Subject: Trimming robots for the orthopaedic workshops

Hello,

I buy for the public hospitals' orthopaedic workshops and the colleges that train their staff. They trim foam braces by hand, which is slow and uneven work. For the next tender we need a compact six-axis industrial arm with a force sensor and a rotary cutter, bolted to a workbench. The framework covers 1,000 a year. Our inspectors check each figure below at acceptance.

The arm must carry 2 kg at its tool flange, sensor and cutter included. It must reach 380 mm from the waist axis to the wrist centre. We need ±210° at the waist, ±180° of forearm roll, ±80° of wrist bend and ±300° at the flange. The three main joints must reach 120°/s and the wrist joints 400°/s, and the tool must return to a point within ±0.05 mm. Cutting takes about 5 N, but the sensor must read up to 200 N in any direction. Staff want to lead the tool by hand when they teach a path.

The workshops stock a 230 V, 250 W cutter motor of about 1 kg with a 58 mm clamping neck; please use it. The flange must follow ISO 9409-1-31.5-4-M5. Other tools will need four 4 mm air lines and four inputs and outputs at the forearm.

Our benches have four M8 threads on a 135 mm square. The foot, with its connectors but not their plugs, must stay within 320 x 200 mm. The complete arm may weigh 25 kg. It works indoors, and IP30 is enough. The controller is a separate lot.

When the power fails, the arm must hold its pose. After a year in store it must still know its position. Our own technicians must be able to change worn parts and cables without soldering.

Regards,
Central purchasing, hospital workshops

The designer's answer:

**What the joints must hold**

The 2 kg includes the tool. The cutter takes 1 kg, and I estimate 1.8 kg with sensor and holder, so 0.2 kg is left. The worst case is the arm stretched out level. I set 250 mm from shoulder to elbow, a 90 mm elbow offset and 160 mm to the wrist centre. The flange lies 72 mm beyond that.

My link estimates, still to be weighed, are 5.4 kg for the upper arm, 3.5 for the elbow, 1.6 for the forearm and 0.9 for the wrist. Their centres lie about 0.125, 0.29, 0.37 and 0.44 m out, and the tool's 0.55 m. That makes 3.8 kg·m, or 37 N·m at J2. The same sum gives about 11 N·m at J3 and 2.4 N·m at J4 and J5. A 5 N cut at the bit's tip, about 0.26 m from the wrist centre, adds 1.3 N·m at the wrist and 3.4 N·m at J2.

Play of a few hundredths at the tool rules out ordinary gearheads, so every joint gets a strain wave reducer with its own crossed roller bearing. J2 has a 150 W motor of 0.48 N·m, a 20:30 belt and 160:1. The belt delivers 0.48 x 1.5 x 0.98 = 0.71 N·m, the reducer's drag takes 0.31, and 0.40 x 160 x 0.85 = 54 N·m remains. The reducer's own rating caps that at 52 N·m, against 40 needed. J3 has 23 N·m, J4 8.4, J5 4.9 and J6 3. At J1, 24 N·m turns an inertia of about 1.4 kg·m² at 17 rad/s², which gives 120°/s in some 0.12 s, rotors left out.

**Where the motors go**

The obvious place for the J2 motor is in line with its reducer, in the shoulder. With its brake it is 115 mm long, and the reducer takes 50.5 mm from input end to output face. The arm would have to straddle 166 mm. I put the J2 and J3 motors side by side across the upper arm instead, with belts under its cover. The cheeks then stand 116 mm apart. Each reducer's input shaft runs back through the hollow unit to its pulley, and a small bearing in the output hub takes the belt's pull.

The J1 motor stands upright in the tail of the base, which leaves the waist axis free for the harness. J4 is hollow too. The J6 motor could sit in the forearm, but its drive would then have to cross J5 through another gear stage with play of its own. A 30 W motor weighs 0.18 kg, so I put it in the wrist housing. No wire can then pass along J6, and the cutter's cord and the sensor's cable must run outside.

**More than a turn, and still a hard stop**

The waist needs 420° in all, and a fixed dog meets its stop again within 360°. So the stop floats: a block under the shoulder pushes a slider round a groove in the base until the slider meets a urethane buffer. J4 does the same with a hardened pin. Both end 1.5° beyond the controller's limits of ±240° and ±200°. J2, J3 and J5 have plain dogs or buffers. At J2's peak of 120 N·m a buffer takes 120 / 0.106 = 1.1 kN.

J3 starts at 40°, because the elbow hood would meet the upper arm before the elbow is straight. Full reach would come at 29°, so this costs less than 2 mm.

**Castings, sheet and covers**

The six links are hollow, and some cavities are wider than their openings. Milling can't reach into them, and a die's steel cores couldn't be drawn out. At 1,000 a year I sand-cast them in A356 round cores, with mostly 5 mm walls, about 1.5° of draft and 2 mm of stock on milled faces. They stay as cast: beside the motor window the upper arm's two 6 mm cheeks see some 7 MPa at 120 N·m, or 14 if one of them takes it all. Even tripled at a screw hole, that is about half the 80 MPa or so at which A356 yields as cast.

Joint torque passes by friction. Eight M4 screws at 3 N·m hold the J2 hub to the arm. Each clamps with 3 / (0.2 x 0.004) = 3.75 kN, so at 0.15 friction on a 38.5 mm radius they carry 173 N·m. The eight at the reducer's output, at 4.5 N·m on a 23 mm radius, carry 155, against J2's peak of 120.

The shaped covers are moulded in flame-retardant ABS. Motor plates, brackets and lids are laser-cut steel. Hubs, bearing stubs and input shafts are turned from C45. Motors, reducers, belts, bearings, buffers, connectors and the cutter are bought.

**The hand**

The force sensor is a 7075 ring pair joined by four T-shaped legs. At 200 N along the axis each half-beam carries 25 N over 9 mm. Its root moment of 113 N·mm acts on a 4.5 x 2 mm section, 3 mm³, and gives 38 MPa. That strains the gauges well and is far below the yield of 7075-T6, some 500 MPa. The cutter and a cast steel handle both hang on the measured ring, so the sensor feels the hand that leads the tool.

**Wires through turning joints**

Four air hoses and the inner wires for forearm and wrist share a guard tube of 17 mm bore at J4. The hoses fill 4 x 12.6 = 50 of its 227 mm². A full turn of loose harness under the tall hood takes up the roll. At J1 a 500 mm coil in the base winds and unwinds, and a disc keeps it off the belt. J2, J3 and J5 are crossed through hollow bearing stubs. The harnesses part at plugs in the base and under the hood, so each is built and tested on a bench.

Assembly runs from the base upwards: waist reducer and belt, shoulder, J2 reducer, upper arm, elbow unit, both arm motors, forearm, wrist, panel, covers and hand. The J1 output screws go in through a hatch in the top of the shoulder, before the J2 reducer blocks the way. A 4 mm pin sets the origin of J1 to J5, and the flange's dowel that of J6.

**Check against the brief**

- Payload 2 kg: met on rated torque with my mass estimates, 37 of 52 N·m at J2. Only 0.2 kg is spare with the cutter fitted, and the hand is still to be weighed.
- Reach 380 mm: met, 432 mm.
- Travel: the joints meet it, with ±240° at the waist, ±200° roll, ±90° bend and ±360° at the flange. How far the outside cords follow with the cutter fitted is to be tested.
- Speed: met. J2 is the slowest main joint at about 150°/s, and the wrist joints reach 450°/s or more.
- Return within ±0.05 mm: to be tested.
- Cutting at 5 N: met as drawn; J2 is the closest, with 40 of 52 N·m, then J5 with 3.7 of 4.9. A longer wrist and the cords' take-up will load J5 further, so its sum must be done again with both.
- Force up to 200 N: strain and stress suit it along the sensor's axis, but it is missed at the bit's tip. There the same force adds 200 x 0.217 = 43 N·m, which puts some 630 N on each of two opposite legs, 68 mm apart, besides the 50 N above. That makes about 500 MPa, their yield. Before release the legs must be made stronger; by how much, and their stress under loads across the axis, has to be worked out. Other directions and accuracy are to be tested.
- Leading by hand: missed until an enabling switch can be held along with the handle, whose feel is to be tested.
- Cutter, flange, air lines and signals: met, with a clamp for the 58 mm neck, four M5 threads on a 31.5 mm circle, and four 4 mm air fittings, four inputs and four outputs at the forearm.
- Bench: met, with four 9 mm holes on 135 mm and 286 x 166 mm over the connectors.
- Mass 25 kg: met at an estimated 20.8 kg, to be weighed.
- IP30: meshes and lids close the openings; to be tested.
- Holding the pose: missed at J6. J2, J3 and J5 have brakes, and J1 carries no weight on a level bench. J4's drag, 0.27 x 50 = 13.5 N·m, outweighs its load. J6 has only 0.016 x 50 = 0.8 N·m, so a 2 kg tool more than 40 mm off its axis may sink. Before release J6 must get the 30 W motor with a brake, as J5 has; it is 16 mm longer, with its plugs at the back, so the wrist housing must grow toward the flange. By how much, and how the plugs are reached there, has to be worked out together with J5's load. The brake's two wires find no free contact in the wrist motors' plugs in the base or in J6's under the hood, so both pairs must grow by two contacts, and the controller needs a fourth brake output. The hold of all six joints is to be tested.
- A year in store: met on paper, 6 Ah / 0.3 mA = 20,000 h, against 8,760 h.
- Worn parts and cables without soldering: met. Where a harness runs through a belt, its plugs, hoses and earth wires come off first. Harnesses are exchanged finished, the panel's with the panel and the cutter's cord with the cutter.
- 1,000 a year: the processes suit it; not costed.

The weakest point is outside the castings. The cutter's cord and the sensor's cable need 500 mm loops at the wrist to follow J5 and J6. A conduit stiffens the cutter's loop, but if pushed or swung either could touch the bit, which has no guard. Safe cutting is therefore missed. Before release the bench needs a screen with a locked door, whose size and fixing have to be worked out with the workshops. The controller's lot gets these rules from me: the door unlocks only once arm and bit stand still, and while it is open the cutter's outlet stays dead and the arm may only be led by hand, at no more than 250 mm/s at the tool and with an enabling switch held. That switch belongs at the handle, but the sensor's cable has no free core for it, so its place and its wires have to be worked out too. By then a sprung take-up on the forearm must hold both loops clear of the bit; its room on the forearm, its travel and its pull on J5 and J6 have to be worked out and tested. The loops also bend more tightly than is usual. The coil in the base flexes on an estimated 19 to 20 mm radius, a little tighter than the usual 20 mm, so wider loops and a longer coil have to be worked out, and both need a life test. None of these changes is in the model yet: it still has the sensor's weaker legs, the tight loops and coil, and J6's motor without a brake in the shorter wrist housing, and it lacks the screen with its interlocks, the enabling switch and the take-up.

design.py (build123d, millimetres) builds the pieces and their assembly, and ends with product, the parts list, where each made piece names the folder of its shop programs. Its other words: bodies: what moves as one, the first standing still; joins: how the copies of a body hold; joints: a tree, each at 0 in the pose drawn; stops: copies that meet at the end of a range; couples: gears, screws, belts and cables; followers: pushed along until they touch; order: each copy with the way it comes from, and how far; show: about six seconds of the product at work; stands: false if it is held, hung or bolted down; mounted: what a wall, door or bench holds; pushed: stays until it is moved on; yearly: how many are made in a year; spec: the ratings, loads, sizes and flows of such a product; drives: what moves each axis; tools: tool points with their payload; unit: two parts of one bought reducer or screw; harnesses: wires and cables with their ends, holds and runs, cut to length; tolerances: datums, sizes and fits that matter, by piece. Part 1 of 5:

FILE: design.py
"""Compact six-axis industrial arm with a force sensor and a rotary cutter.

The base faces -y and the arm reaches toward -x. In the own frames of shoulder and elbow the belts run on the +x side (the drive side), and the harness on the -x side.
"""
import math
from collections import defaultdict, namedtuple
from contextlib import contextmanager
from functools import cache
from itertools import count

from build123d import *


# ---------------------------------------------------------------- Axes
SHOULDER_HEIGHT, UPPER_ARM, ELBOW_OFFSET, FOREARM, WRIST = 300, 250, 90, 160, 72
POSE = {"J1": -90, "J2": 62, "J3": 118, "J4": 0, "J5": 0, "J6": 17}
TRAVEL = {"J1": (-240, 240), "J2": (-120, 120), "J3": (40, 160), "J4": (-200, 200), "J5": (-90, 90), "J6": (-360, 360)}
# The controller's limits. Their buffers keep the hood off the upper arm, and the 88 mm sensor off the forearm.
OVERRUN = 1.5  # degrees from a limit to its buffer
ORIGIN = {"J1": 0, "J2": 0, "J3": 90, "J4": 0, "J5": 0}  # here a setting pin passes each joint; J6 is set by a square on the flange's dowel

# ---------------------------------------------------------------- Sizes common to all pieces
STOCK = 2  # machining stock on castings
DRAFT = 1.5  # of patterns and cores
CAST_WALL, COVER_WALL = 5, 2.5
LEAD_IN = 0.5  # chamfer at seats and spigots
PLAY = 0.04  # taken off a spigot's diameter
BEARING_FIT, INPUT_FIT, SLIDING_FIT = 0.01, 0.004, 0.01  # each ball bearing is tight on one ring, in the casting or on the input shaft, and slides on the other
DOWEL_FIT = 0.03  # pins that stay in aluminium go into holes from an undersize reamer
ORIGIN_PIN, ORIGIN_DEPTH = 4, 5
PITCH = {2.5: 0.45, 3: 0.5, 4: 0.7, 5: 0.8, 6: 1, 8: 1.25}
SOCKET_PITCH = 0.5  # M8 circular panel sockets have an M8x0.5 stem
CLEAR = {2.5: 2.9, 3: 3.4, 4: 4.5, 5: 5.5, 6: 6.6, 8: 9}
SINK_D = {CLEAR[3]: 6.8, CLEAR[4]: 9.1}  # countersinks for ISO 10642, by their clearance hole
PX, NX, PY, NY, PZ, NZ = (1, 0, 0), (-1, 0, 0), (0, 1, 0), (0, -1, 0), (0, 0, 1), (0, 0, -1)
UP, DOWN = (Align.CENTER, Align.CENTER, Align.MIN), (Align.CENTER, Align.CENTER, Align.MAX)


# ---------------------------------------------------------------- Outlines and sculpted bodies
# An outline is a list of circles (x, y, r), anticlockwise, joined by their tangents; a negative r is a hollow corner.
def tan(degrees):
    return math.tan(math.radians(degrees))


def asin(ratio):
    return math.degrees(math.asin(ratio))


def polar(r, degrees, x=0, y=0):
    return x + r * math.cos(math.radians(degrees)), y + r * math.sin(math.radians(degrees))


def ring(pcd, number, start=0, x=0, y=0):
    return [polar(pcd / 2, start + 360 * k / number, x, y) for k in range(number)]


def grid(xs, ys):
    return [(x, y) for i, x in enumerate(xs) for y in (ys[::-1] if i % 2 else ys)]


def rounded(*corners):
    """The outline of a polygon whose corners (x, y, radius) are rounded."""
    circles = []
    for before, (x, y, r), after in zip(corners[-1:] + corners[:-1], corners, corners[1:] + corners[:1]):
        come, go = math.atan2(y - before[1], x - before[0]), math.atan2(after[1] - y, after[0] - x)
        turn = (go - come + math.pi) % math.tau - math.pi
        r = math.copysign(r, turn)
        circles.append((*polar(r / math.cos(turn / 2), math.degrees(come + turn / 2) + 90, x, y), r))
    return circles


def oblong(x0, x1, y0, y1, r):
    return rounded((x0, y0, r), (x1, y0, r), (x1, y1, r), (x0, y1, r))


def inset(outline, by):
    return [(x, y, r - by) for x, y, r in outline]


def tangents(outline):
    """Each circle with the start angle and the sweep of its arc."""
    normals = [math.degrees(math.atan2(b[1] - a[1], b[0] - a[0]) - math.acos((a[2] - b[2]) / math.dist(a[:2], b[:2]))) for a, b in zip(outline, outline[1:] + outline[:1])]
    return [(x, y, r, start, (end - start) % 360 if r > 0 else -((start - end) % 360)) for (x, y, r), start, end in zip(outline, normals[-1:] + normals[:-1], normals)]


def wire_of(outline, z=0):
    arcs, edges = tangents(outline), []
    for (x, y, r, start, sweep), after in zip(arcs, arcs[1:] + arcs[:1]):
        if r:
            edges.append(Edge.make_three_point_arc(*[(*polar(r, start + sweep * k / 2, x, y), z) for k in range(3)]))
        edges.append(Edge.make_line((*polar(r, start + sweep, x, y), z), (*polar(*after[2:4], *after[:2]), z)))
    return Wire(edges)


def prism(outline, z0, z1, on=Plane.XY):
    return on.location * Solid.extrude(Face(wire_of(outline, z0)), (0, 0, z1 - z0))


def drafted(outline, z0, z1, widest=0, draft=DRAFT, edge=0, on=Plane.XY):
    """A prism that has the outline at the height widest and draws in from there; edge rounds its narrow ends."""
    levels = sorted({z0, z1, min(max(widest, z0), z1)})
    solid = Solid.make_loft([wire_of(inset(outline, abs(z - widest) * tan(draft)), z) for z in levels], ruled=True)
    if edge:
        ends = [z for z in (z0, z1) if z != widest]
        solid = solid.fillet(edge, [e for e in solid.edges() if any(abs(e.center().Z - z) < 1e-4 for z in ends)])
    return on.location * solid


def crown(fullness, steps=12):
    """(share of the way in, share of the height) up a cover's flank, at even steps; it starts with draft and ends nearly flat."""
    fine = [(1 - math.cos(a) ** (2 / fullness), math.sin(a) ** (2 / fullness)) for a in (k * math.pi / 4000 for k in range(2001))]
    fine = [(0.86 * t + 0.14 * h, 0.99 * h + 0.01 * t) for t, h in fine]
    run = [0]
    for a, b in zip(fine, fine[1:]):
        run.append(run[-1] + math.hypot((b[0] - a[0]) / 2, b[1] - a[1]))
    return [fine[min(range(len(run)), key=lambda i: abs(run[i] - run[-1] * k / steps))] for k in range(steps + 1)]


def pillow(rim, top, z0, z1, fullness):
    """A crowned cover body, lofted from its rim at z0 to its flat top at z1."""
    return Solid.make_loft([wire_of([tuple(p + (q - p) * t for p, q in zip(a, b)) for a, b in zip(rim, top)], z0 + (z1 - z0) * h) for t, h in crown(fullness)])


def plane_at(origin, out):
    return Plane(origin, x_dir=PY if abs(out[0]) > 0.999 else PX if abs(out[0]) < 1e-9 else PZ, z_dir=out)


def peg(origin, out, d, length, draft=0):
    """A cylinder, or a cone that narrows by its draft, from origin along out."""
    if draft:
        return Solid.make_cone(d / 2, d / 2 - length * tan(draft), length, plane_at(origin, out))
    return Solid.make_cylinder(d / 2, length, plane_at(origin, out))


def arc_slot(track, x=0):
    """The groove of a stop round (x, 0), sunk from z = 0 upward."""
    with BuildPart() as groove:
        with BuildSketch():
            SlotArc(Edge.make_three_point_arc(*[polar(track.radius, a, x) for a in (track.ends[0], sum(track.ends) / 2, track.ends[1])]), track.width)
        extrude(amount=track.depth)
    return groove.part


def lathed(section):
    """A body of revolution about z, from its half section (r, z)."""
    return Solid.revolve(Face(Wire.make_polygon([(r, 0, z) for r, z in section])), 360, Axis.Z)


def chamfered(*corners):
    """A half section from corners (r, z) or (r, z, chamfer)."""
    section = []
    for before, here, after in zip(corners[-1:] + corners[:-1], corners, corners[1:] + corners[:1]):
        if len(here) == 2:
            section.append(here)
        else:
            section += [tuple(h + (o - h) * here[2] / math.dist(here[:2], other[:2]) for h, o in zip(here[:2], other)) for other in (before, after)]
    return section


# ---------------------------------------------------------------- Machined features
# kind: drill, sink (countersunk), ream, pin (reamed blind), tap (blind), thread (tapped through), fine (likewise, to SOCKET_PITCH), spot (flat bottom), bore (milled), seat (H7, with a lead-in)
Holes = namedtuple("Holes", "kind d depth out at")
TAP_RUNOUT = 3  # pitches of drilled hole under a blind thread
REAM_RUNOUT = 0.6  # drilled hole under a blind reamed one


def holes(kind, d, depth, out, level, spots=((0, 0),)):
    """Holes in a face that looks along out and lies at level; spots give the other two coordinates in x, y, z order."""
    axis = [abs(v) for v in out].index(1)
    return Holes(kind, d, depth, out, [(*spot[:axis], level, *spot[axis:]) for spot in spots])


def machine(*groups):
    """Cuts the holes into the part that is being built."""
    for kind, d, depth, out, at in groups:
        r = d / 2
        wall = [(r, 0), (r, -depth)]
        if kind == "seat":
            wall = [(r + LEAD_IN, 0), (r, -LEAD_IN), (r, -depth)]
        elif kind == "sink":
            wall = [(SINK_D[d] / 2, 0), (r, r - SINK_D[d] / 2), (r, -depth)]
        elif kind == "pin":
            wall += [(r - 0.1, -depth), (r - 0.1, -depth - REAM_RUNOUT)]
        elif kind == "tap":
            wall += [(r - PITCH[d] / 2, -depth), (r - PITCH[d] / 2, -depth - TAP_RUNOUT * PITCH[d])]
        tool = lathed([(0, 0), *wall, (0, wall[-1][1])])
        add([plane_at(p, out).location * tool for p in at], mode=Mode.SUBTRACT)


def face_off(out, level):
    """Mills away all that lies beyond level."""
    split(bisect_by=Plane([abs(v) * level for v in out], z_dir=out), keep=Keep.BOTTOM)


# ---------------------------------------------------------------- Bought drive units
# Hollow strain wave units: the flange seats on z = 0, the output looks up, the input down.
# Catalogue sizes 20 and 17. They pass on their torque by friction, under screws of class 12.9 (M3 at 2 N m, M4 at 4.5 N m).
# The short threads in upper arm, forearm and wrist housing take less: M3 at 1.2 N m, M4 at 3 N m.
Reducer = namedtuple("Reducer", "od flange pcd screws body depth out_z in_z bore shaft out_d out_pcd out_screws out_m in_d in_pcd")
SIZE_20 = Reducer(95, 8, 84, 12, 74, 25.5, 19, 31.5, 21, 26, 62, 46, 8, 4, 34, 27.5)
SIZE_17 = Reducer(84, 7, 74, 12, 64, 28.5, 20, 35.5, 19, 24, 54, 40, 12, 3, 32, 25.5)
PILOT = 2  # how deep an output or input end enters its mate
UNIT_THREAD, INPUT_SCREWS = 7, 3
WRIST_UNIT_D, WRIST_UNIT_OUT_D, WRIST_UNIT_SCREWS = 42, 30, 6  # size 11 units of J5 and J6
J5_FLANGE_D, J5_FLANGE, J5_PCD, J5_OUT_PCD, J5_LENGTH = 58, 4, 50, 19, 16
J6_FLANGE_D, J6_FLANGE, J6_GRIP, J6_PCD, J6_OUT_PCD, J6_BODY, J6_NOSE, J6_OUT = 62, 6.5, 3.5, 52, 13, 15, 11, 13


def flange_ring(unit, x=0, y=0):
    return ring(unit.pcd, unit.screws, 180 / unit.screws, x, y)


def output_ring(unit):
    return ring(unit.out_pcd, unit.out_screws, 180 / unit.out_screws)


# Servo motors: the flange face is z = 0, the shaft looks up.
Motor = namedtuple("Motor", "frame length pilot pcd screw screws shaft shaft_length amps brake")
MOTOR_150 = Motor(40, 82, 30, 46, 4, 4, 8, 18, 1.2, False)
MOTOR_150_BRAKE = MOTOR_150._replace(length=115, brake=True)
MOTOR_100 = MOTOR_150._replace(length=68, screws=2, amps=0.9)
MOTOR_30 = Motor(28, 60, 20, 32, 2.5, 2, 5, 15.5, 0.4, False)
MOTOR_30_BRAKE = MOTOR_30._replace(length=76, brake=True)
SHAFT_FLAT, PULLEY_GAP = 0.5, 4.5  # depth of the set screw's flat; from the motor's face to the pulley's hub

Stage = namedtuple("Stage", "pitch width hub length driven driver")  # belt pitch, width, pulley hub, belt length, teeth
STAGE = {"J1": Stage(3, 6, 5, 255, 48, 24), "J2": Stage(3, 6, 5, 306, 30, 20), "J3": Stage(3, 6, 5, 237, 22, 20),
         "J4": Stage(3, 6, 5, 171, 36, 24), "J5": Stage(2, 4, 4, 226, 24, 30)}
GROOVE = {3: (2, 1.25, 0.38), 2: (1.2, 0.75, 0.25)}  # by pitch: width, depth, pitch line above the tips


def pitch_radius(pitch, teeth):
    return pitch * teeth / math.tau


def centres(stage):
    """The distance between a belt's pulleys."""
    free = stage.length - stage.pitch * (stage.driven + stage.driver) / 2
    return (free + math.sqrt(free ** 2 - 8 * pitch_radius(stage.pitch, stage.driven - stage.driver) ** 2)) / 4


def belt_height(stage):
    """From the motor's face to the middle of the belt."""
    return PULLEY_GAP + stage.hub + 1.5 + stage.width / 2


MOTOR_PLATE_T, SMALL_PLATE_T, SLOT_TRAVEL = 4, 3, 3
MOTOR_PLATE_SLOTS = grid((-12, 12), (-28, 28))
SUPPORT_BEARING, WRIST_BEARING, INPUT_BEARING = (40, 52, 7), (25, 37, 7), (8, 19, 6)  # bore, outside, width
SUPPORT_FACE, SUPPORT_WALL, SUPPORT_DEPTH, SUPPORT_CORE = -52.5, 9.5, 7.5, 44  # harness side of shoulder and elbow
OUTPUT_FACE, REDUCER_WALL = 57, 9  # drive side of shoulder and elbow
WAVE_T, WAVE_HIGH, WAVE_W = 0.4, 1.5, 1.5  # wave springs behind the support bearings: strip, working height, width
ORIGIN_R = 36  # of the setting pins of J2 and J3
Track = namedtuple("Track", "radius width depth ends")  # the way of a stop's dog; a round urethane buffer fills each of its ends


def track(radius, width, depth, swing, reach):
    """swing: the dog's angles at the two limits; reach: degrees from its middle to that of a buffer which it touches."""
    return Track(radius, width, depth, (min(swing) - OVERRUN - reach, max(swing) + OVERRUN + reach))


def pivot_holes(unit, face, y, wall, origin):
    """Reducer seat, bearing seat and setting hole of the J2 or J3 barrel."""
    seat, centre = OUTPUT_FACE - unit.out_z, [(y, 0)]
    return {"recess": holes("bore", unit.od + 1, face - seat, PX, face, centre),
            "reducer": holes("seat", unit.body, REDUCER_WALL + 1, PX, seat, centre),
            "flange": holes("thread", 3, REDUCER_WALL, PX, seat, flange_ring(unit, y)),
            "lip": holes("bore", SUPPORT_BEARING[1] - 4, wall + 1, NX, SUPPORT_FACE, centre),
            "bearing": holes("seat", SUPPORT_BEARING[1] - BEARING_FIT, SUPPORT_DEPTH, NX, SUPPORT_FACE, centre),
            "origin": holes("pin", ORIGIN_PIN, ORIGIN_DEPTH, NX, SUPPORT_FACE, [polar(ORIGIN_R, origin, y)])}


# ---------------------------------------------------------------- Base: origin on J1, in the mounting face
FOOT, FOOT_T, FOOT_PADS = oblong(-80, 82, -80, 80, 12), 11, oblong(-10, 56, -83, 83, 3)
BOLT_SQUARE, BOLT_L = 135, 25
COLUMN_D, COLUMN_BLEND, BASE_TOP, J1_SEAT, DECK_UNDER = 157, 5, 163.5, 148, 139
TAIL_END, TAIL_EDGE = -180, 14
TAIL = [(-20, 74, 160), (-35, 71, 159), (-50, 64, 155), (-65, 58.5, 149), (-80, 57, 142), (-95, 57, 135), (-110, 57, 128),
        (-125, 57, 122), (-140, 57, 116), (-155, 57, 111), (-170, 57, 106), (-185, 57, 102)]  # x, half width, height
BOTTOM_OPENING = [(0, 0, 64), (-60, 64, -20), (-162, 38, 6), (-162, -38, 6), (-60, -64, -20)]
BOTTOM_RECESS, BOTTOM_T, BOTTOM_DEPTH, LEDGE = inset(BOTTOM_OPENING, -9), 3, 3.5, 10
REAR_WINDOW, REAR_WALL = oblong(-42, 42, 16, 86, 7), 7
BATTERY_WINDOW, BATTERY_FACE, BATTERY_CENTRE = oblong(-164, -96, 22, 74, 7), 58, (-130, 48)
BATTERY_PAD, BATTERY_COVER_SCREWS = oblong(-176, -84, -6, 92, 9), grid((-28, 28), (-31, 31))
PANEL_CENTRE, PANEL_SCREWS = 51, grid((-47, 47), (-33, 0, 33))
J1_MOTOR_X, J1_PLATE_SEAT = -centres(STAGE["J1"]), 100
J1_STEADY_SCREWS, BASE_EARTHS = [(-41, 28), (-41, -28)], [(-114, 28), (-102, 28)]
BASE_SHELVES = [oblong(-121, -34, 22.5, 70, 5), oblong(-92, -34, -70, -22.5, 5)]  # carry the J1 motor plate, the steady and the earth screws
BASE_BRIDGE_SCREWS, POINTER_FACE, POINTER_Z = [(-98, -48), (-72, -48)], 73.5, 143.5
# J1 turns more than once round, so its stop floats: a block under the shoulder pushes a slider round the reducer, until that meets a buffer backed by a like block
J1_WELL_D, J1_STOP_R, J1_BUFFER, BLOCK_SPAN, BLOCK_ANGLE, SLIDER_T = 140, 58.5, (20, 8), (48.2, 67.8), 13, 16
BLOCK_SCREWS, J1_BLOCK_ANGLE = [(J1_STOP_R, -6.5), (J1_STOP_R, 6.5)], 180
J1_DOG_ANGLE = J1_BLOCK_ANGLE + POSE["J1"]
BUFFER_ANGLE, SLIDER_PLAY = asin(J1_BUFFER[0] / 2 / J1_STOP_R), 0.2
SLIDER_ANGLE = (360 - TRAVEL["J1"][1] - OVERRUN) / 2 - BLOCK_ANGLE - BUFFER_ANGLE  # all three are half angles about J1
SLIDER_SWING = TRAVEL["J1"][1] + BLOCK_ANGLE + SLIDER_ANGLE - 180
J1_TRACK = track(J1_STOP_R, *J1_BUFFER, (-SLIDER_SWING, SLIDER_SWING), SLIDER_ANGLE + BUFFER_ANGLE)


def block_screws(angle):
    return [polar(y, angle + 90, *polar(x, angle)) for x, y in BLOCK_SCREWS]


BASE_HOLES = {
    "bolts": holes("drill", CLEAR[8], FOOT_T, NZ, 0, grid(*[(-BOLT_SQUARE / 2, BOLT_SQUARE / 2)] * 2)),
    "washers": holes("spot", 17, STOCK, PZ, FOOT_T, grid(*[(-BOLT_SQUARE / 2, BOLT_SQUARE / 2)] * 2)),
    "dowels": holes("ream", 6, FOOT_T, NZ, 0, [(49, -72), (49, 72)]),
    "reducer": holes("seat", SIZE_20.body, J1_SEAT - DECK_UNDER + 1, PZ, J1_SEAT),
    "flange": holes("thread", 3, J1_SEAT - DECK_UNDER, PZ, J1_SEAT, flange_ring(SIZE_20)),
    "motor": holes("thread", 4, 8, NZ, J1_PLATE_SEAT, [(J1_MOTOR_X + x, y) for x, y in MOTOR_PLATE_SLOTS]),
    "steady": holes("thread", 4, 8, NZ, J1_PLATE_SEAT, J1_STEADY_SCREWS),
    "earth": holes("thread", 4, 8, NZ, J1_PLATE_SEAT, BASE_EARTHS),
    "stop block": holes("thread", 4, J1_SEAT - DECK_UNDER, PZ, J1_SEAT, block_screws(J1_BLOCK_ANGLE)),
    "bridge": holes("sink", CLEAR[3], LEDGE - BOTTOM_DEPTH, NZ, BOTTOM_DEPTH, BASE_BRIDGE_SCREWS),
    "origin face": holes("spot", 7, 2, PY, POINTER_FACE + 2, [(0, POINTER_Z)]),
    "origin": holes("pin", ORIGIN_PIN, ORIGIN_DEPTH, PY, POINTER_FACE, [(0, POINTER_Z)]),  # for the pin in the shoulder's pointer
    "bottom": holes("thread", 3, LEDGE - BOTTOM_DEPTH, NZ, BOTTOM_DEPTH, [(68, 0), (0, 68), (-85, 48), (-155, 48), (-155, -48), (-85, -48), (0, -68)]),
    "panel": holes("thread", 3, REAR_WALL, NX, TAIL_END, [(y, PANEL_CENTRE + z) for y, z in PANEL_SCREWS]),
    "battery": holes("thread", 3, 8, PY, BATTERY_FACE, [(BATTERY_CENTRE[0] + x, BATTERY_CENTRE[1] + z) for x, z in BATTERY_COVER_SCREWS]),
}
PAD_D = 10
BASE_PADS = Holes("spot", PAD_D + 2, 0, NZ, [p for name in ("motor", "steady", "earth") for p in BASE_HOLES[name].at])


def base_tail(wall):
    sections = []
    for x, half, height in TAIL:
        low, high, top, r = half - wall, half - wall - height * tan(1.2), height - wall, TAIL_EDGE - wall
        floor = LEDGE if wall else -STOCK
        sections.append(Plane.YZ.location * wire_of(rounded((-low, floor, 0), (low, floor, 0), (high, top, r), (-high, top, r)), x))
    return Solid.make_loft(sections)


def column_blend():
    """The fillet between column and foot; it runs out where the column comes to the foot's edge."""
    top = FOOT_T + COLUMN_BLEND + 1
    root, neck = (COLUMN_D / 2 - (z + STOCK) * tan(DRAFT) - 0.1 for z in (FOOT_T, top))
    toe, sole = root + COLUMN_BLEND + 1, FOOT_T - 0.1
    with BuildPart() as blend:
        with BuildSketch(Plane.XZ):
            add(Face(wire_of(rounded((root - 3, sole - 1, 0), (toe, sole - 1, 0), (toe, sole, 0), (root, sole, COLUMN_BLEND), (neck, top, 0), (root - 3, top, 0)))))
        revolve(axis=Axis.Z)
        add(drafted(inset(FOOT, 2), sole - 1, top, sole - 1, 15), mode=Mode.INTERSECT)
    return blend.part


@cache
def base_casting():
    """The outside as cast, and the core."""
    with BuildPart() as outside:
        add(base_tail(0))
        split(bisect_by=Plane((TAIL_END - 2 * STOCK, 0, 0), z_dir=(-1, 0, tan(1.2))), keep=Keep.BOTTOM)
        add(peg((0, 0, -STOCK), PZ, COLUMN_D, BASE_TOP + 2 * STOCK, DRAFT))
        add(drafted(FOOT, -STOCK, FOOT_T, -STOCK, edge=1.5))
        add(column_blend())
        add(drafted(FOOT_PADS, -STOCK, FOOT_T - 2, -STOCK, edge=1))
        add(drafted(oblong(-171, -89, 52, BATTERY_FACE + 3, 3), -STOCK, 86, -STOCK, 1.1))  # pad of the battery cover
        add(peg((0, 0, BASE_TOP + STOCK), NZ, J1_WELL_D - 3, BASE_TOP - J1_SEAT, 3), mode=Mode.SUBTRACT)
    with BuildPart() as core:
        add(base_tail(CAST_WALL))
        face_off(NX, TAIL_END + REAR_WALL)
        add(peg((0, 0, DECK_UNDER - 1), PZ, COLUMN_D - 8, 30), mode=Mode.SUBTRACT)
        add(peg((0, 0, LEDGE), PZ, COLUMN_D - 2 * CAST_WALL, DECK_UNDER - LEDGE, DRAFT))
        add([prism(shelf, J1_PLATE_SEAT + 1, J1_PLATE_SEAT + 8) for shelf in BASE_SHELVES], mode=Mode.SUBTRACT)
        add([peg((x, y, z + 1), NZ, PAD_D, 1 + STOCK, 5) for x, y, z in BASE_PADS.at], mode=Mode.SUBTRACT)
        add(drafted(BOTTOM_OPENING, -25, LEDGE + 1, -STOCK, 2))
        add(peg((0, 0, DECK_UNDER - 1), PZ, SIZE_20.body - 2 * STOCK, 35, 3))
    return outside.part, core.part


def make_base():
    outside, core = base_casting()
    with BuildPart() as base:
        add(outside)
        add(core, mode=Mode.SUBTRACT)
        for out, level in ((NZ, 0), (PZ, BASE_TOP), (NX, TAIL_END)):
            face_off(out, level)
        add(peg((0, 0, J1_SEAT), PZ, J1_WELL_D, BASE_TOP - J1_SEAT), mode=Mode.SUBTRACT)
        add([peg(p, NZ, BASE_PADS.d, 5) for p in BASE_PADS.at], mode=Mode.SUBTRACT)
        add(prism(BATTERY_PAD, -BATTERY_FACE - 5, -BATTERY_FACE, Plane.XZ), mode=Mode.SUBTRACT)
        add(prism(BOTTOM_RECESS, -1, BOTTOM_DEPTH), mode=Mode.SUBTRACT)
        add(prism(REAR_WINDOW, TAIL_END - 1, TAIL_END + REAR_WALL + 1, Plane.YZ), mode=Mode.SUBTRACT)
        add(prism(BATTERY_WINDOW, -BATTERY_FACE - 1, -BATTERY_FACE + 9, Plane.XZ), mode=Mode.SUBTRACT)
        machine(*BASE_HOLES.values())
    return base.part


# ---------------------------------------------------------------- Shoulder: origin where J1 meets J2
BELL = [(-140, 74.7, 74.4), (-130, 75.7, 74.6), (-120, 76.5, 74.6), (-110, 76.5, 73), (-100, 75, 68.5), (-90, 70, 59.5), (-80, 63, 52), (-70, 56.5, 48.5),
        (-60, 52, 47.5), (-50, 50, 47), (-40, 50, 47), (-30, 50, 47), (-20, 50, 47)]  # z, half width along J2, half depth
HEAD_D, HEAD_FACE = 113, 56
J1_OUTPUT = J1_SEAT + SIZE_20.out_z - SHOULDER_HEIGHT
SHOULDER_UNDER, SHOULDER_FLOOR, SHOULDER_BOSS_D = J1_OUTPUT - PILOT, J1_OUTPUT + 8, 54
HATCH_TOP, HATCH_HALF, HATCH_END, LID_SCREWS = 49, 28.5, 38, grid((-47.5, 33), (-21, 21))
HATCH_FACE = oblong(-66, HATCH_END, -46, 46, 11)
Tube = namedtuple("Tube", "bore od seat length")
J1_TUBE, J4_TUBE, BOND_GAP = Tube(17, 20, 6, 89), Tube(17, 18, 4, 85), 0.05  # guard the harness from the spinning input shafts
Bush = namedtuple("Bush", "bore od length flange_d flange")
J1_BUSH, J4_BUSH = Bush(J1_TUBE.od, 23, 7, 30, 1.5), Bush(J4_TUBE.od, 20, 6, 22, 1)  # each tube's free end turns in a plain bush, carried by a steady
BUSH_FIT, BUSH_PLAY, STEADY_T = 0.06, 0.1, 4
PLUG_FACE, PLUG_Z = 75.5, -110
BEARING_FACE_D = HEAD_D + 6  # cleared a little past the head, behind the upper arm's cheek
SHOULDER_EARTH, EARTH_LEDGE = (-36, 22, 34), oblong(16, 44, 25, 35.5, 3)  # on a ledge just under the hatch
SHOULDER_HOLES = {
    **pivot_holes(SIZE_20, HEAD_FACE, 0, SUPPORT_WALL, 270 + ORIGIN["J2"]),
    "pilot": holes("seat", SIZE_20.out_d, PILOT, NZ, SHOULDER_UNDER),
    "way": holes("drill", J1_TUBE.bore, 10, NZ, J1_OUTPUT),
    "tube": holes("seat", J1_TUBE.od + BOND_GAP, J1_TUBE.seat, NZ, J1_OUTPUT),
    "output": holes("drill", CLEAR[4], 10, NZ, J1_OUTPUT, output_ring(SIZE_20)),
    "stop block": holes("thread", 4, SHOULDER_FLOOR - 2 - SHOULDER_UNDER, NZ, SHOULDER_UNDER, block_screws(J1_DOG_ANGLE)),
    "earth face": holes("spot", 10, STOCK, PZ, SHOULDER_EARTH[2] + STOCK, [SHOULDER_EARTH[:2]]),
    "earth": holes("thread", 4, 10, PZ, SHOULDER_EARTH[2], [SHOULDER_EARTH[:2]]),
    "lid": holes("tap", 3, 6, PZ, HATCH_TOP, LID_SCREWS),
    "plug face": holes("spot", 7, 2, PX, PLUG_FACE + 2, [(0, PLUG_Z)]),
    "plug": holes("thread", 3, 6, PX, PLUG_FACE, [(0, PLUG_Z)]),  # takes the pointer that sets J1's origin
}


def bell(wall):
    sections = []
    for k, row in enumerate(BELL):
        low, high = BELL[max(k - 1, 0)], BELL[min(k + 1, len(BELL) - 1)]
        a, b = (row[i] - wall * math.hypot(1, (high[i] - low[i]) / (high[0] - low[0])) for i in (1, 2))
        sections.append(Wire([Edge.make_spline([Vector(a * x, b * y, row[0]) for x, y in ring(2, 16, 135)], periodic=True, parameters=list(range(17)))]))
    return Solid.make_loft(sections)


@cache
def shoulder_casting():
    seat = OUTPUT_FACE - SIZE_20.out_z
    near, far = seat - REDUCER_WALL, SUPPORT_FACE + SUPPORT_WALL
    with BuildPart() as outside:
        add(bell(0))
        add(drafted(oblong(-90, 90, SHOULDER_UNDER - 2 * STOCK, 0, 5), -80, 80, on=Plane.YZ), mode=Mode.INTERSECT)
        add([peg((0, 0, 0), PX, HEAD_D, HEAD_FACE + STOCK, DRAFT), peg((0, 0, 0), NX, HEAD_D, STOCK - SUPPORT_FACE, DRAFT)])
        add(drafted(oblong(-34, 34, 30, HATCH_TOP + 3, 3), SUPPORT_FACE - STOCK, HATCH_END - 1, on=Plane.YZ))  # hatch for the J1 screws
        add(peg((HEAD_FACE + STOCK, 0, 0), NX, SIZE_20.od - 2, HEAD_FACE - seat, 2), mode=Mode.SUBTRACT)
    with BuildPart() as core:
        add(bell(CAST_WALL))
        face_off(NZ, SHOULDER_FLOOR - 2)
        add([peg((near, 0, 0), PX, HEAD_D - 4, 40), peg((far, 0, 0), NX, HEAD_D - 4, 40)], mode=Mode.SUBTRACT)
        add(peg((0, 0, SHOULDER_FLOOR - 2), PZ, SHOULDER_BOSS_D, 2 + STOCK, 3), mode=Mode.SUBTRACT)
        add(peg((far, 0, 0), PX, HEAD_D - 2 * CAST_WALL - 2, near - far))
        add(drafted(oblong(-HATCH_HALF, HATCH_HALF, 30, HATCH_TOP + 28, 5), far + 0.5, HATCH_HALF, edge=3, on=Plane.YZ))
        add(drafted(EARTH_LEDGE, far - 1, SHOULDER_EARTH[0] + 6, far - 1, on=Plane.YZ), mode=Mode.SUBTRACT)
        add([peg((near - 1, 0, 0), PX, SIZE_20.body - 2 * STOCK, 45, 3), peg((far + 1, 0, 0), NX, SUPPORT_CORE, 30, 3)])
    return outside.part, core.part


def make_shoulder():
    outside, core = shoulder_casting()
    with BuildPart() as shoulder:
        add(outside)
        add(core, mode=Mode.SUBTRACT)
        face_off(NZ, SHOULDER_UNDER)
        add(prism(HATCH_FACE, HATCH_TOP, HEAD_D), mode=Mode.SUBTRACT)
        add([peg((HEAD_FACE, 0, 0), PX, HEAD_D, 5), peg((SUPPORT_FACE, 0, 0), NX, BEARING_FACE_D, 5)], mode=Mode.SUBTRACT)
        add(peg((0, 0, SHOULDER_FLOOR), PZ, SHOULDER_BOSS_D + 1, 5), mode=Mode.SUBTRACT)
        machine(*SHOULDER_HOLES.values())
    return shoulder.part


# ---------------------------------------------------------------- Upper arm: origin on J2, x toward J3, z along J2
ARM_HALF, ARM_BOSS = 47, 59
ARM = [(0, 0, ARM_BOSS), (46, -77, -30), (UPPER_ARM, 0, ARM_HALF), (46, 77, -30)]
CHEEK_IN, CHEEK_OUT, ARM_RIM, ARM_COVER_TOP = 58, 64, 69, 87
ARM_POCKET = inset(ARM, 6)
# The web's edges slant back, and each carries a buffer that lands on the shoulder's bell
STOP_SLANT, STOP_AT, STOP_SEAT, STOP_WALL, STOP_THREAD, BUFFER_D, BUFFER_H = 20, (98.2, 41.3), 1.8, 6, 6, 20, 6
SLANT_IN, SLANT_OUT = polar(-12.5, STOP_SLANT, *STOP_AT), polar(20, STOP_SLANT, *STOP_AT)


def both_sides(*corners):
    """An outline that is symmetric about x, from its corners on the +y side."""
    return rounded(*[(x, -y, r) for x, y, r in corners[::-1]], *corners)


def buffer_holes(side):
    out, (x, y) = (*polar(1, side * (90 + STOP_SLANT)), 0), STOP_AT
    mouth, seat = [(*polar(lift, side * (90 + STOP_SLANT), x, side * y), 0) for lift in (1, -STOP_SEAT)]
    return {"buffer's seat": Holes("spot", BUFFER_D + 2, 1 + STOP_SEAT, out, [mouth]), "buffer": Holes("thread", STOP_THREAD, STOP_WALL + 0.5, out, [seat])}


SHOULDER_GAP = both_sides((80, 22, 12), (*SLANT_IN, 3), (*SLANT_OUT, 5), (SLANT_OUT[0], 80, 8), (-80, 80, 8))
ELBOW_GAP = rounded((174, -68, 6), (318, -68, 8), (318, 68, 8), (160, 68, 6), (160, 47.5, 5), (192, 36, 4),
                    (192, -36, 4), (174, -47, 5))  # cut back on top, where the hood comes near, and below, where the forearm's covers and fittings turn
HOOD_RELIEF, J3_BOSS_D = 1.7, 88  # beyond their bosses the cheeks stand back for the hood's screws
ARM_ROOM = rounded((85, -20, 12), (90, -30, 6), (123, -42, 20), (173, -42, 8), (187, -33, 6), (187, 32.5, 6), (160, 42, 12), (123, 42, 20), (90, 30, 6), (85, 20, 12))  # holds both motors
J3_STOP_R, J3_BUFFER, DOG_HALF, DOG_FLANGE, DOG_SCREWS = 35.5, (12, 9.5), (5, 6), (18, 3), (-13, 13)  # a flat steel dog reaches through the cheek into the elbow
DOG_X, DOG_STEM = UPPER_ARM - J3_STOP_R, oblong(-DOG_HALF[0], DOG_HALF[0], -DOG_HALF[1], DOG_HALF[1], 2.2)
DOG_SLOT, DOG_LENGTH = [(DOG_X + x, y, r + PLAY) for x, y, r in DOG_STEM], CHEEK_OUT + SUPPORT_FACE + J3_BUFFER[1] - 0.7
ARM_EARTH = (121, -31)
J2_MOTOR_X, J3_MOTOR_X = centres(STAGE["J2"]), UPPER_ARM - centres(STAGE["J3"])
ARM_WINDOW = oblong(93, 186, -23, 23, 5)
Hub = namedtuple("Hub", "unit spigot flange pcd screw")
J2_HUB, J3_HUB, HUB_FLANGE, HUB_SCREWS, HUB_GRIP = Hub(SIZE_20, 68, 86, 77, 4), Hub(SIZE_17, 60, 76, 68, 3), 4, 8, 6.5
Stub = namedtuple("Stub", "bearing bore spigot flange pcd cheek length")
ARM_STUB = Stub(SUPPORT_BEARING, 34, 46, 60, 53, CHEEK_OUT - CHEEK_IN, CHEEK_OUT + SUPPORT_FACE + SUPPORT_DEPTH)
STUB_FLANGE, STUB_SCREWS = 2.5, 4
ARM_COVER_SCREWS = grid((35, 197), (-33, 33))
BRIDGE_X, BRIDGE_SCREWS, BRIDGE_T = (138, 176), (-29, 29), 1.5
CHEEK = CHEEK_OUT - CHEEK_IN
ARM_HOLES = {
    "J2 hub": holes("seat", J2_HUB.spigot, CHEEK + 1, PZ, CHEEK_OUT),
    "J3 hub": holes("seat", J3_HUB.spigot, CHEEK + 1, PZ, CHEEK_OUT, [(UPPER_ARM, 0)]),
    "J2 screws": holes("thread", J2_HUB.screw, CHEEK, PZ, CHEEK_OUT, ring(J2_HUB.pcd, HUB_SCREWS, 22.5)),
    "motors": holes("thread", 4, CHEEK, PZ, CHEEK_OUT, [(at + x, y) for at in (J2_MOTOR_X, J3_MOTOR_X) for x, y in MOTOR_PLATE_SLOTS]),
    "J3 screws": holes("thread", J3_HUB.screw, CHEEK, PZ, CHEEK_OUT, ring(J3_HUB.pcd, HUB_SCREWS, 22.5, UPPER_ARM)),
    "drive cover": holes("thread", 3, CHEEK, PZ, CHEEK_OUT, ARM_COVER_SCREWS),
    "stubs": holes("seat", ARM_STUB.spigot, CHEEK + 1, NZ, -CHEEK_OUT, [(0, 0), (UPPER_ARM, 0)]),
    "stub screws": holes("thread", 3, CHEEK, NZ, -CHEEK_OUT, [p for x in (0, UPPER_ARM) for p in ring(ARM_STUB.pcd, STUB_SCREWS, 45, x)]),
    "bridges": holes("thread", 3, CHEEK, NZ, -CHEEK_OUT, grid(BRIDGE_X, BRIDGE_SCREWS)),
    "harness cover": holes("thread", 3, CHEEK, NZ, -CHEEK_OUT, ARM_COVER_SCREWS),
    "dog": holes("thread", 3, CHEEK, NZ, -CHEEK_OUT, [(DOG_X, y) for y in DOG_SCREWS]),
    "earth": holes("thread", 4, CHEEK, NZ, -CHEEK_OUT, [ARM_EARTH]),
    "origins": holes("ream", ORIGIN_PIN, CHEEK, NZ, -CHEEK_OUT, [(-ORIGIN_R, 0), (UPPER_ARM + ORIGIN_R, 0)]),
}


@cache
def upper_arm_casting():
    top, floor, relieved = ARM_RIM + STOCK, CHEEK_OUT + STOCK, CHEEK_IN + HOOD_RELIEF
    with BuildPart() as outside:
        add(drafted(ARM, -top, top))
        add([drafted(inset(ARM_POCKET, STOCK), floor, top, top, 5), drafted(inset(ARM_POCKET, STOCK), -top, -floor, -top, 5)], mode=Mode.SUBTRACT)
    with BuildPart() as core:
        add(drafted(ELBOW_GAP, -relieved, relieved, draft=1.1, edge=3))
        add([peg((UPPER_ARM, 0, -out[2] * relieved), out, J3_BOSS_D, HOOD_RELIEF, 30) for out in (PZ, NZ)], mode=Mode.SUBTRACT)
        add([drafted(outline, -CHEEK_IN, CHEEK_IN, draft=1.1, edge=3) for outline in (SHOULDER_GAP, ARM_ROOM)])
        add([drafted(ARM_WINDOW, CHEEK_IN - 4, top + 15, CHEEK_IN - 4, 2), drafted(ARM_WINDOW, -top - 15, 4 - CHEEK_IN, 4 - CHEEK_IN, 2)])
        for name in ("J2 hub", "J3 hub", "stubs"):
            bore = ARM_HOLES[name]
            add([peg((x, y, math.copysign(CHEEK_IN, z)), bore.out, bore.d - 2 * STOCK, 25, 3) for x, y, z in bore.at])
    return outside.part, core.part


def make_upper_arm():
    outside, core = upper_arm_casting()
    with BuildPart() as arm:
        add(outside)
        add(core, mode=Mode.SUBTRACT)
        face_off(PZ, ARM_RIM)
        face_off(NZ, -ARM_RIM)
        add([prism(ARM_POCKET, CHEEK_OUT, ARM_RIM + 1), prism(ARM_POCKET, -ARM_RIM - 1, -CHEEK_OUT)], mode=Mode.SUBTRACT)
        add(prism(DOG_SLOT, -CHEEK_OUT, 1 - CHEEK_IN), mode=Mode.SUBTRACT)
        machine(*ARM_HOLES.values(), *buffer_holes(1).values(), *buffer_holes(-1).values())
    return arm.part


DOG_HOLES = holes("sink", CLEAR[3], DOG_FLANGE[1], NZ, -DOG_FLANGE[1], [(0, y) for y in DOG_SCREWS])


def make_j3_stop_dog():
    """Its flange lies on the cheek at z = 0"""
    with BuildPart() as dog:
        Box(2 * DOG_HALF[0], 2 * DOG_FLANGE[0], DOG_FLANGE[1], align=DOWN)
        add(prism(DOG_STEM, 0, DOG_LENGTH))
        machine(DOG_HOLES)
    return dog.part


# ---------------------------------------------------------------- Elbow block: origin on J4, level with J3
BARREL_D, ELBOW_FACE, J4_SEAT, J4_DECK, J4_PLATE_SEAT = 92, -SUPPORT_FACE, -26, 9, 26
ELBOW_PLAN = rounded((-55, -40, 22), (55, -40, 22), (55, 64, 3), (-55, 64, 3))
BELT_WELL = rounded((-47, -33, 16), (47, -33, 16), (47, 43, 8), (-47, 43, 8))
J4_MOTOR_ANGLE, J4_PLATE_SCREWS, J4_STEADY_SCREWS, J4_BOSS_D = 42, [(-2, 41), (43, -4)], [(-41, 12), (-29, -30)], 13
J4_MOTOR = polar(centres(STAGE["J4"]), J4_MOTOR_ANGLE)
SIDE_PLATE_SEAT, SIDE_PLATE_T, SIDE_PLATE_SCREWS = ELBOW_FACE - 1, 3, [(-20, 10), (10, -9), (31, -9)]
SIDE_PLATE_STEP = [(-34, -30, 9), (41, -32, 9), (ELBOW_OFFSET, 0, -48), (41, 32, 9), (-34, 26, 9)]
ELBOW_WINDOW, ELBOW_SILL = oblong(-38, 0, 58, 86, 9), 22  # the harness leaves the barrel here
ELBOW_WALL, ELBOW_EARTHS, J4_ORIGIN = 13.5, [(-15.5, 39.5), (41, -17.5)], (-35, 32)
HOOD_FRONT_SCREW = (-31, -10)
J3_TRACK = track(J3_STOP_R, *J3_BUFFER, [90 - a for a in TRAVEL["J3"]], asin((DOG_HALF[1] + J3_BUFFER[0] / 2) / J3_STOP_R))
ELBOW_HOLES = {
    **pivot_holes(SIZE_17, ELBOW_FACE, ELBOW_OFFSET, ELBOW_WALL, 270 - ORIGIN["J3"]),
    "J4 reducer": holes("seat", SIZE_17.body, J4_DECK + 1, NZ, J4_SEAT),
    "J4 flange": holes("tap", 3, J4_DECK + 1, NZ, J4_SEAT, flange_ring(SIZE_17)),
    "J4 origin": holes("ream", ORIGIN_PIN, J4_DECK, NZ, J4_SEAT, [J4_ORIGIN]),
    "motor": holes("tap", 4, 10, PZ, J4_PLATE_SEAT, J4_PLATE_SCREWS),
    "steady": holes("tap", 4, 10, PZ, J4_PLATE_SEAT, J4_STEADY_SCREWS),
    "earth": holes("tap", 4, 10, PZ, J4_PLATE_SEAT, ELBOW_EARTHS),
    "drive plate": holes("tap", 3, 7, PX, SIDE_PLATE_SEAT, SIDE_PLATE_SCREWS),
    "harness plate": holes("tap", 3, 7, NX, -SIDE_PLATE_SEAT, SIDE_PLATE_SCREWS),
    "drive screw's tip": holes("bore", 7, 2, PX, SIDE_PLATE_SEAT, [HOOD_FRONT_SCREW]),
    "harness screw's tip": holes("bore", 7, 2, NX, -SIDE_PLATE_SEAT, [HOOD_FRONT_SCREW]),
}
ELBOW_BOSSES = holes("spot", J4_BOSS_D, 0, PZ, J4_PLATE_SEAT, [*J4_PLATE_SCREWS, *J4_STEADY_SCREWS, *ELBOW_EARTHS])
ELBOW_RIBS = [[J4_PLATE_SCREWS[0], ELBOW_EARTHS[0]], [ELBOW_EARTHS[1], J4_PLATE_SCREWS[1]], *[[spot] for spot in J4_STEADY_SCREWS]]  # the bosses that each carries


@cache
def elbow_casting():
    seat, far = OUTPUT_FACE - SIZE_17.out_z, SUPPORT_FACE + ELBOW_WALL
    floor, rim = J4_SEAT + J4_DECK, J4_PLATE_SEAT - 2
    ribs = [drafted([(out * x, out * y, J4_BOSS_D / 2 + 1) for out, row in ((1.3, bosses), (1, bosses[::-1])) for x, y in row], floor - 1, rim + 16, floor - 1, 1.1) for bosses in ELBOW_RIBS]
    with BuildPart() as outside:
        add(peg((-60, ELBOW_OFFSET, 0), PX, BARREL_D, 120))
        add(drafted(oblong(-56, 56, 0, 150, 3), -50, 50), mode=Mode.INTERSECT)
        add(drafted(ELBOW_PLAN, J4_SEAT + 2, rim))
        add(peg((0, 0, J4_SEAT + 2), NZ, SIZE_17.od + 1, 2 + STOCK, 3) & drafted(ELBOW_PLAN, J4_SEAT - 2 * STOCK, J4_SEAT + 2))
        add([peg((x, y, rim), PZ, J4_BOSS_D - 1, J4_PLATE_SEAT + STOCK - rim, 3) for x, y, _ in ELBOW_BOSSES.at])
    with BuildPart() as core:
        add(peg((far, ELBOW_OFFSET, 0), PX, BARREL_D - 2 * CAST_WALL, seat - REDUCER_WALL - far))
        fillet(core.edges().filter_by(GeomType.CIRCLE), 2)
        add([peg((0, ELBOW_OFFSET, 0), NX, SUPPORT_CORE, 90), peg((1, ELBOW_OFFSET, 0), PX, SIZE_17.body - 2 * STOCK, 50),
             peg((seat + STOCK, ELBOW_OFFSET, 0), PX, SIZE_17.od - 3, 50)])
        add(drafted(oblong(-80, 80, 0, 150, 6), -50, 50, draft=3), mode=Mode.INTERSECT)
        add([drafted(BELT_WELL, floor, rim + 15, edge=2).cut(*ribs), peg((0, 0, floor), NZ, SIZE_17.body - 2 * STOCK, 28, 3)])
    return outside.part, core.part


def make_elbow_block():
    outside, core = elbow_casting()
    with BuildPart() as block:
        add(outside)
        add(core, mode=Mode.SUBTRACT)
        face_off(PX, ELBOW_FACE)
        face_off(NX, -ELBOW_FACE)
        add([prism(SIDE_PLATE_STEP, side * SIDE_PLATE_SEAT, side * ELBOW_FACE, Plane.YZ) for side in (-1, 1)], mode=Mode.SUBTRACT)
        add([peg((0, 0, J4_SEAT), NZ, SIZE_17.od + 4, 5), *[peg(p, PZ, J4_BOSS_D, 5) for p in ELBOW_BOSSES.at]], mode=Mode.SUBTRACT)
        add(prism(ELBOW_WINDOW, ELBOW_SILL, BARREL_D), mode=Mode.SUBTRACT)
        add(Plane.YZ.offset(SUPPORT_FACE).location * arc_slot(J3_TRACK, ELBOW_OFFSET), mode=Mode.SUBTRACT)
        machine(*ELBOW_HOLES.values())
    return block.part


# ---------------------------------------------------------------- Forearm: origin at the wrist centre, y toward the elbow, z along J5
J4_OUTPUT = FOREARM + J4_SEAT - SIZE_17.out_z
FOREARM_TOP, J4_GRIP, FOREARM_DRAFT = J4_OUTPUT + PILOT, 5, 2
FORK = [(0, 0, 42), (41.5, 117.5, 3), (-41.5, 117.5, 3)]
FORK_IN, FORK_OUT, FORK_RIM, FORK_COVER_TOP, FORK_THROAT = 34, 39, 46, 58, 63
FORK_POCKET = [(0, 0, 36.5), (33.5, 106.5, 5.5), (-33.5, 106.5, 5.5)]
J5_MOTOR_ANGLE = 75
J5_MOTOR = polar(centres(STAGE["J5"]), J5_MOTOR_ANGLE)
J5_PLATE_SLOTS = [(-22, -9), (-22, 12), (0, 21)]

J5_MOTOR_WINDOW = oblong(J5_MOTOR[0] - 15, J5_MOTOR[0] + 15, J5_MOTOR[1] - 15.5, J5_MOTOR[1] + 16, 4.5)
FORK_WINDOW = oblong(-20, 37.2, 68, 104, 5)
FITTING_X, FITTING_Y, SOCKET_Y = -31, (66, 75, 84, 93), (72, 92)
FORK_COVER_SCREWS = [(-31, 37), (31, 37)]
FORK_CLIP, FORK_MOUNT = (-6, 54), (-22, 53)
FORK_CHEEK = FORK_OUT - FORK_IN
WRIST_FACE = FORK_IN - 2
J5_STOP_R, J5_BUFFER, J5_PIN, J5_ORIGIN, FORK_EARTH = 29.5, (10, 5.5), (8, 12), 65, (20, 52)  # a hardened pin in the cheek runs in a groove of the wrist
J5_TRACK = track(J5_STOP_R, *J5_BUFFER, [270 - a for a in TRAVEL["J5"]], 2 * asin((J5_PIN[0] + J5_BUFFER[0]) / 4 / J5_STOP_R))
WRIST_STUB = Stub(WRIST_BEARING, 20, 31, 48, 40, FORK_CHEEK, FORK_OUT - WRIST_FACE + SUPPORT_DEPTH)
# J4 turns more than once round, so its stop floats too: a pin under the elbow pushes a slider along a groove in the forearm's top, until that meets a buffer
J4_STOP_R, J4_BUFFER, J4_PIN, J4_SLIDER_ANGLE, J4_SLIDER_T = 36.5, (8, 4.5), (5, 10), 15, 10
J4_SLIDER_SWING = TRAVEL["J4"][1] + asin(J4_PIN[0] / SIZE_17.pcd) + J4_SLIDER_ANGLE - 180
J4_TRACK = track(J4_STOP_R, *J4_BUFFER, (-J4_SLIDER_SWING, J4_SLIDER_SWING), J4_SLIDER_ANGLE + asin(J4_BUFFER[0] / 2 / J4_STOP_R))
J4_TRACK_FACE = Plane((0, FOREARM_TOP, 0), x_dir=NX, z_dir=NY)
# A rolled lid on two bosses shuts the window in the fork's throat
THROAT_WINDOW_D, THROAT_LID_R, THROAT_LID_T, THROAT_LID_HALF, THROAT_LID_ANGLE, THROAT_SCREW_ANGLE, THROAT_BOSS_D = 54, 62.6, 1, 31, 36, 31, 9


def throat_holes(side):
    angle = 90 + side * THROAT_SCREW_ANGLE
    out, (mouth, seat) = (*polar(-1, angle), 0), [(*polar(THROAT_LID_R - lift, angle), 0) for lift in (STOCK, 0)]
    return {"lid's seat": Holes("spot", THROAT_BOSS_D + 1, STOCK, out, [mouth]), "lid": Holes("tap", 3, 6, out, [seat])}


FOREARM_HOLES = {
    "pilot": holes("seat", SIZE_17.out_d, PILOT, PY, FOREARM_TOP),
    "way": holes("drill", J4_TUBE.bore, 7, PY, J4_OUTPUT),
    "tube": holes("seat", J4_TUBE.od + BOND_GAP, J4_TUBE.seat, PY, J4_OUTPUT),
    "output": holes("drill", CLEAR[3], 7, PY, J4_OUTPUT, output_ring(SIZE_17)),
    "heads": holes("spot", 50, 3, NY, J4_OUTPUT - J4_GRIP - 3),
    "reducer": holes("seat", WRIST_UNIT_D, FORK_CHEEK + 1, PZ, FORK_OUT),
    "flange": holes("thread", 3, FORK_CHEEK, PZ, FORK_OUT, ring(J5_PCD, WRIST_UNIT_SCREWS)),
    "motor": holes("thread", 3, FORK_CHEEK + 1, PZ, FORK_OUT, [(J5_MOTOR[0] + x, J5_MOTOR[1] + y) for x, y in J5_PLATE_SLOTS]),
    "drive cover": holes("thread", 3, FORK_CHEEK, PZ, FORK_OUT, FORK_COVER_SCREWS),
    "fittings": holes("thread", 6, FORK_CHEEK, PZ, FORK_OUT, [(FITTING_X, y) for y in FITTING_Y]),
    "stub": holes("seat", WRIST_STUB.spigot, FORK_CHEEK + 1, NZ, -FORK_OUT),
    "stub screws": holes("thread", 3, FORK_CHEEK, NZ, -FORK_OUT, ring(WRIST_STUB.pcd, STUB_SCREWS, 45)),
    "clip": holes("thread", 3, FORK_CHEEK, NZ, -FORK_OUT, [FORK_CLIP]),
    "harness cover": holes("thread", 3, FORK_CHEEK, NZ, -FORK_OUT, FORK_COVER_SCREWS),
    "sockets": holes("fine", 8, FORK_CHEEK, NZ, -FORK_OUT, [(FITTING_X, y) for y in SOCKET_Y]),
    "earth": holes("thread", 4, FORK_CHEEK, NZ, -FORK_OUT, [FORK_EARTH]),
    "stop pin": holes("ream", J5_PIN[0] - DOWEL_FIT, FORK_CHEEK, NZ, -FORK_OUT, [(0, -J5_STOP_R)]),
    "J5 origin": holes("ream", ORIGIN_PIN, FORK_CHEEK, NZ, -FORK_OUT, [polar(J5_STOP_R, J5_ORIGIN)]),
    "J4 origin": holes("pin", ORIGIN_PIN, ORIGIN_DEPTH, PY, FOREARM_TOP, [J4_ORIGIN[::-1]]),
}


@cache
def forearm_casting():
    top, floor = FORK_RIM + STOCK, FORK_OUT + STOCK
    with BuildPart() as outside:
        add(drafted(FORK, -top, top, draft=FOREARM_DRAFT))
        add([drafted(inset(FORK_POCKET, STOCK), floor, top, top, 5), drafted(inset(FORK_POCKET, STOCK), -top, -floor, -top, 5)], mode=Mode.SUBTRACT)
    with BuildPart() as core:
        add(drafted(oblong(-38.5, 38.5, 56, J4_OUTPUT - J4_GRIP - STOCK, 4), -FORK_IN, FORK_IN, draft=1, edge=2))
        add(peg((0, 0, -40), PZ, 2 * FORK_THROAT + 8, 80), mode=Mode.SUBTRACT)
        add([peg((0, 0, 0), out, 2 * FORK_THROAT + 1, FORK_IN, 1.1) for out in (PZ, NZ)])
        add(peg((0, 50, 0), PY, THROAT_WINDOW_D, 25))  # window for the J4 screws
        for angle in (90 - THROAT_SCREW_ANGLE, 90 + THROAT_SCREW_ANGLE):
            add(peg((*polar(THROAT_LID_R - 1.5, angle), 0), (*polar(1, angle), 0), THROAT_BOSS_D, 13), mode=Mode.SUBTRACT)
        add(drafted(FORK_WINDOW, -top - 12, 3 - FORK_IN, 3 - FORK_IN, 2))
        add([peg((0, 0, FORK_IN), PZ, WRIST_UNIT_D - 2 * STOCK, 22, 3), peg((0, 0, -FORK_IN), NZ, WRIST_STUB.spigot - 2 * STOCK, 22, 3)])
    return outside.part, core.part


def make_forearm():
    outside, core = forearm_casting()
    with BuildPart() as forearm:
        add(outside)
        add(core, mode=Mode.SUBTRACT)
        for out, level in ((PZ, FORK_RIM), (NZ, -FORK_RIM), (PY, FOREARM_TOP)):
            face_off(out, level)
        add([prism(FORK_POCKET, FORK_OUT, FORK_RIM + 1), prism(FORK_POCKET, -FORK_RIM - 1, -FORK_OUT)], mode=Mode.SUBTRACT)
        add(prism(J5_MOTOR_WINDOW, FORK_IN - 2, FORK_OUT + 1), mode=Mode.SUBTRACT)
        add(J4_TRACK_FACE.location * arc_slot(J4_TRACK), mode=Mode.SUBTRACT)
        machine(*FOREARM_HOLES.values(), *throat_holes(1).values(), *throat_holes(-1).values())
    return forearm.part


def make_throat_lid():
    with BuildPart() as lid:
        with BuildSketch(Plane.XZ.rotated((0, 0, 90 - THROAT_LID_ANGLE))):
            with Locations((THROAT_LID_R - THROAT_LID_T / 2, 0)):
                Rectangle(THROAT_LID_T, 2 * THROAT_LID_HALF)
        revolve(axis=Axis.Z, revolution_arc=2 * THROAT_LID_ANGLE)
        machine(*[throat_holes(side)["lid's seat"]._replace(d=CLEAR[3], depth=STOCK + 1) for side in (1, -1)])
    return lid.part


# ---------------------------------------------------------------- Wrist housing: origin at the wrist centre
WRIST_D, NECK_D, NECK_END = 76, 60, -47
# The cover reaches down to barrel and neck, and hides the pad round the motor's plugs. Two screws in its flank draw it against a lug on that pad
WRIST_COVER_HALF, WRIST_COVER_SPAN, WRIST_COVER_RIM, WRIST_COVER_TOP, WRIST_COVER_WALL, WRIST_COVER_GAP = 24, (-32, 37), 15, 50, 2, 0.8
WRIST_PAD, WRIST_PAD_FACE, WRIST_WINDOW = oblong(-20.5, 20.5, -19, 33.5, 4), 37.5, oblong(-14, 15, 1, 28, 4)
WRIST_LUG, WRIST_LUG_TOP, WRIST_LUG_FACE = oblong(-21.2, -13, -3, 28, 2.5), WRIST_COVER_TOP - WRIST_COVER_WALL, -19
WRIST_COVER_SCREWS, WRIST_LUG_SEAT = [(-45, 5), (-45, 21)], oblong(-58, -WRIST_PAD_FACE - 2.5, -10, 35, 5.5)
WRIST_EARTH = (0, -9)  # under the cover
J5_OUTPUT, J5_GRIP = FORK_OUT - J5_LENGTH, 4.5
WRIST_HOLES = {
    "recess": holes("bore", WRIST_UNIT_D + 2, WRIST_FACE - J5_OUTPUT - PILOT, PX, WRIST_FACE),
    "pilot": holes("seat", WRIST_UNIT_OUT_D, PILOT, PX, J5_OUTPUT + PILOT),
    "output": holes("drill", CLEAR[3], J5_GRIP + 1, PX, J5_OUTPUT, ring(J5_OUT_PCD, WRIST_UNIT_SCREWS)),
    "lip": holes("bore", WRIST_BEARING[1] - 4, 11, NX, -WRIST_FACE),
    "bearing": holes("seat", WRIST_BEARING[1] - BEARING_FIT, SUPPORT_DEPTH, NX, -WRIST_FACE),
    "heads": holes("spot", 28, 3, NX, J5_OUTPUT - J5_GRIP - 3),
    "reducer": holes("seat", WRIST_UNIT_D, J6_BODY + 5, NZ, NECK_END),
    "flange": holes("tap", 3, 8, NZ, NECK_END, ring(J6_PCD, WRIST_UNIT_SCREWS)),
    "cover": holes("thread", 3, 7, NX, WRIST_LUG_FACE, WRIST_COVER_SCREWS),
    "earth face": holes("spot", 22, STOCK, NY, -WRIST_PAD_FACE - STOCK, [WRIST_EARTH]),
    "earth": holes("thread", 4, 9, NY, -WRIST_PAD_FACE, [WRIST_EARTH]),
    "origin": holes("pin", ORIGIN_PIN, ORIGIN_DEPTH, NX, -WRIST_FACE, [polar(J5_STOP_R, J5_ORIGIN - ORIGIN["J5"])]),
}


@cache
def wrist_casting():
    with BuildPart() as outside:
        add([peg((-40, 0, 0), PX, WRIST_D, 80), peg((0, 0, 0), NZ, NECK_D, 60)])
        add(drafted(oblong(-WRIST_FACE - 3, WRIST_FACE + 3, NECK_END - 3, 50, 3), -45, 45, on=Plane.XZ), mode=Mode.INTERSECT)
        add([drafted(outline, 0, top + 1.5, on=Plane.XZ) for outline, top in ((WRIST_PAD, WRIST_PAD_FACE), (WRIST_LUG, WRIST_LUG_TOP))])
    with BuildPart() as core:
        add(peg((-23, 0, 0), PX, WRIST_D - 2 * CAST_WALL, 39.5))
        fillet(core.edges().filter_by(GeomType.CIRCLE), 3)
        add([peg((0, 0, 0), NX, 29, 60), peg((0, 0, -20), NZ, 34, 55), peg((J5_OUTPUT + PILOT + STOCK, 0, 0), PX, 40, 35)])
        add(drafted(oblong(-55, 55, -70, 50, 6), -45, 45, draft=3, on=Plane.XZ), mode=Mode.INTERSECT)
        add(drafted(WRIST_WINDOW, 10, 58, 10, on=Plane.XZ))
    return outside.part, core.part
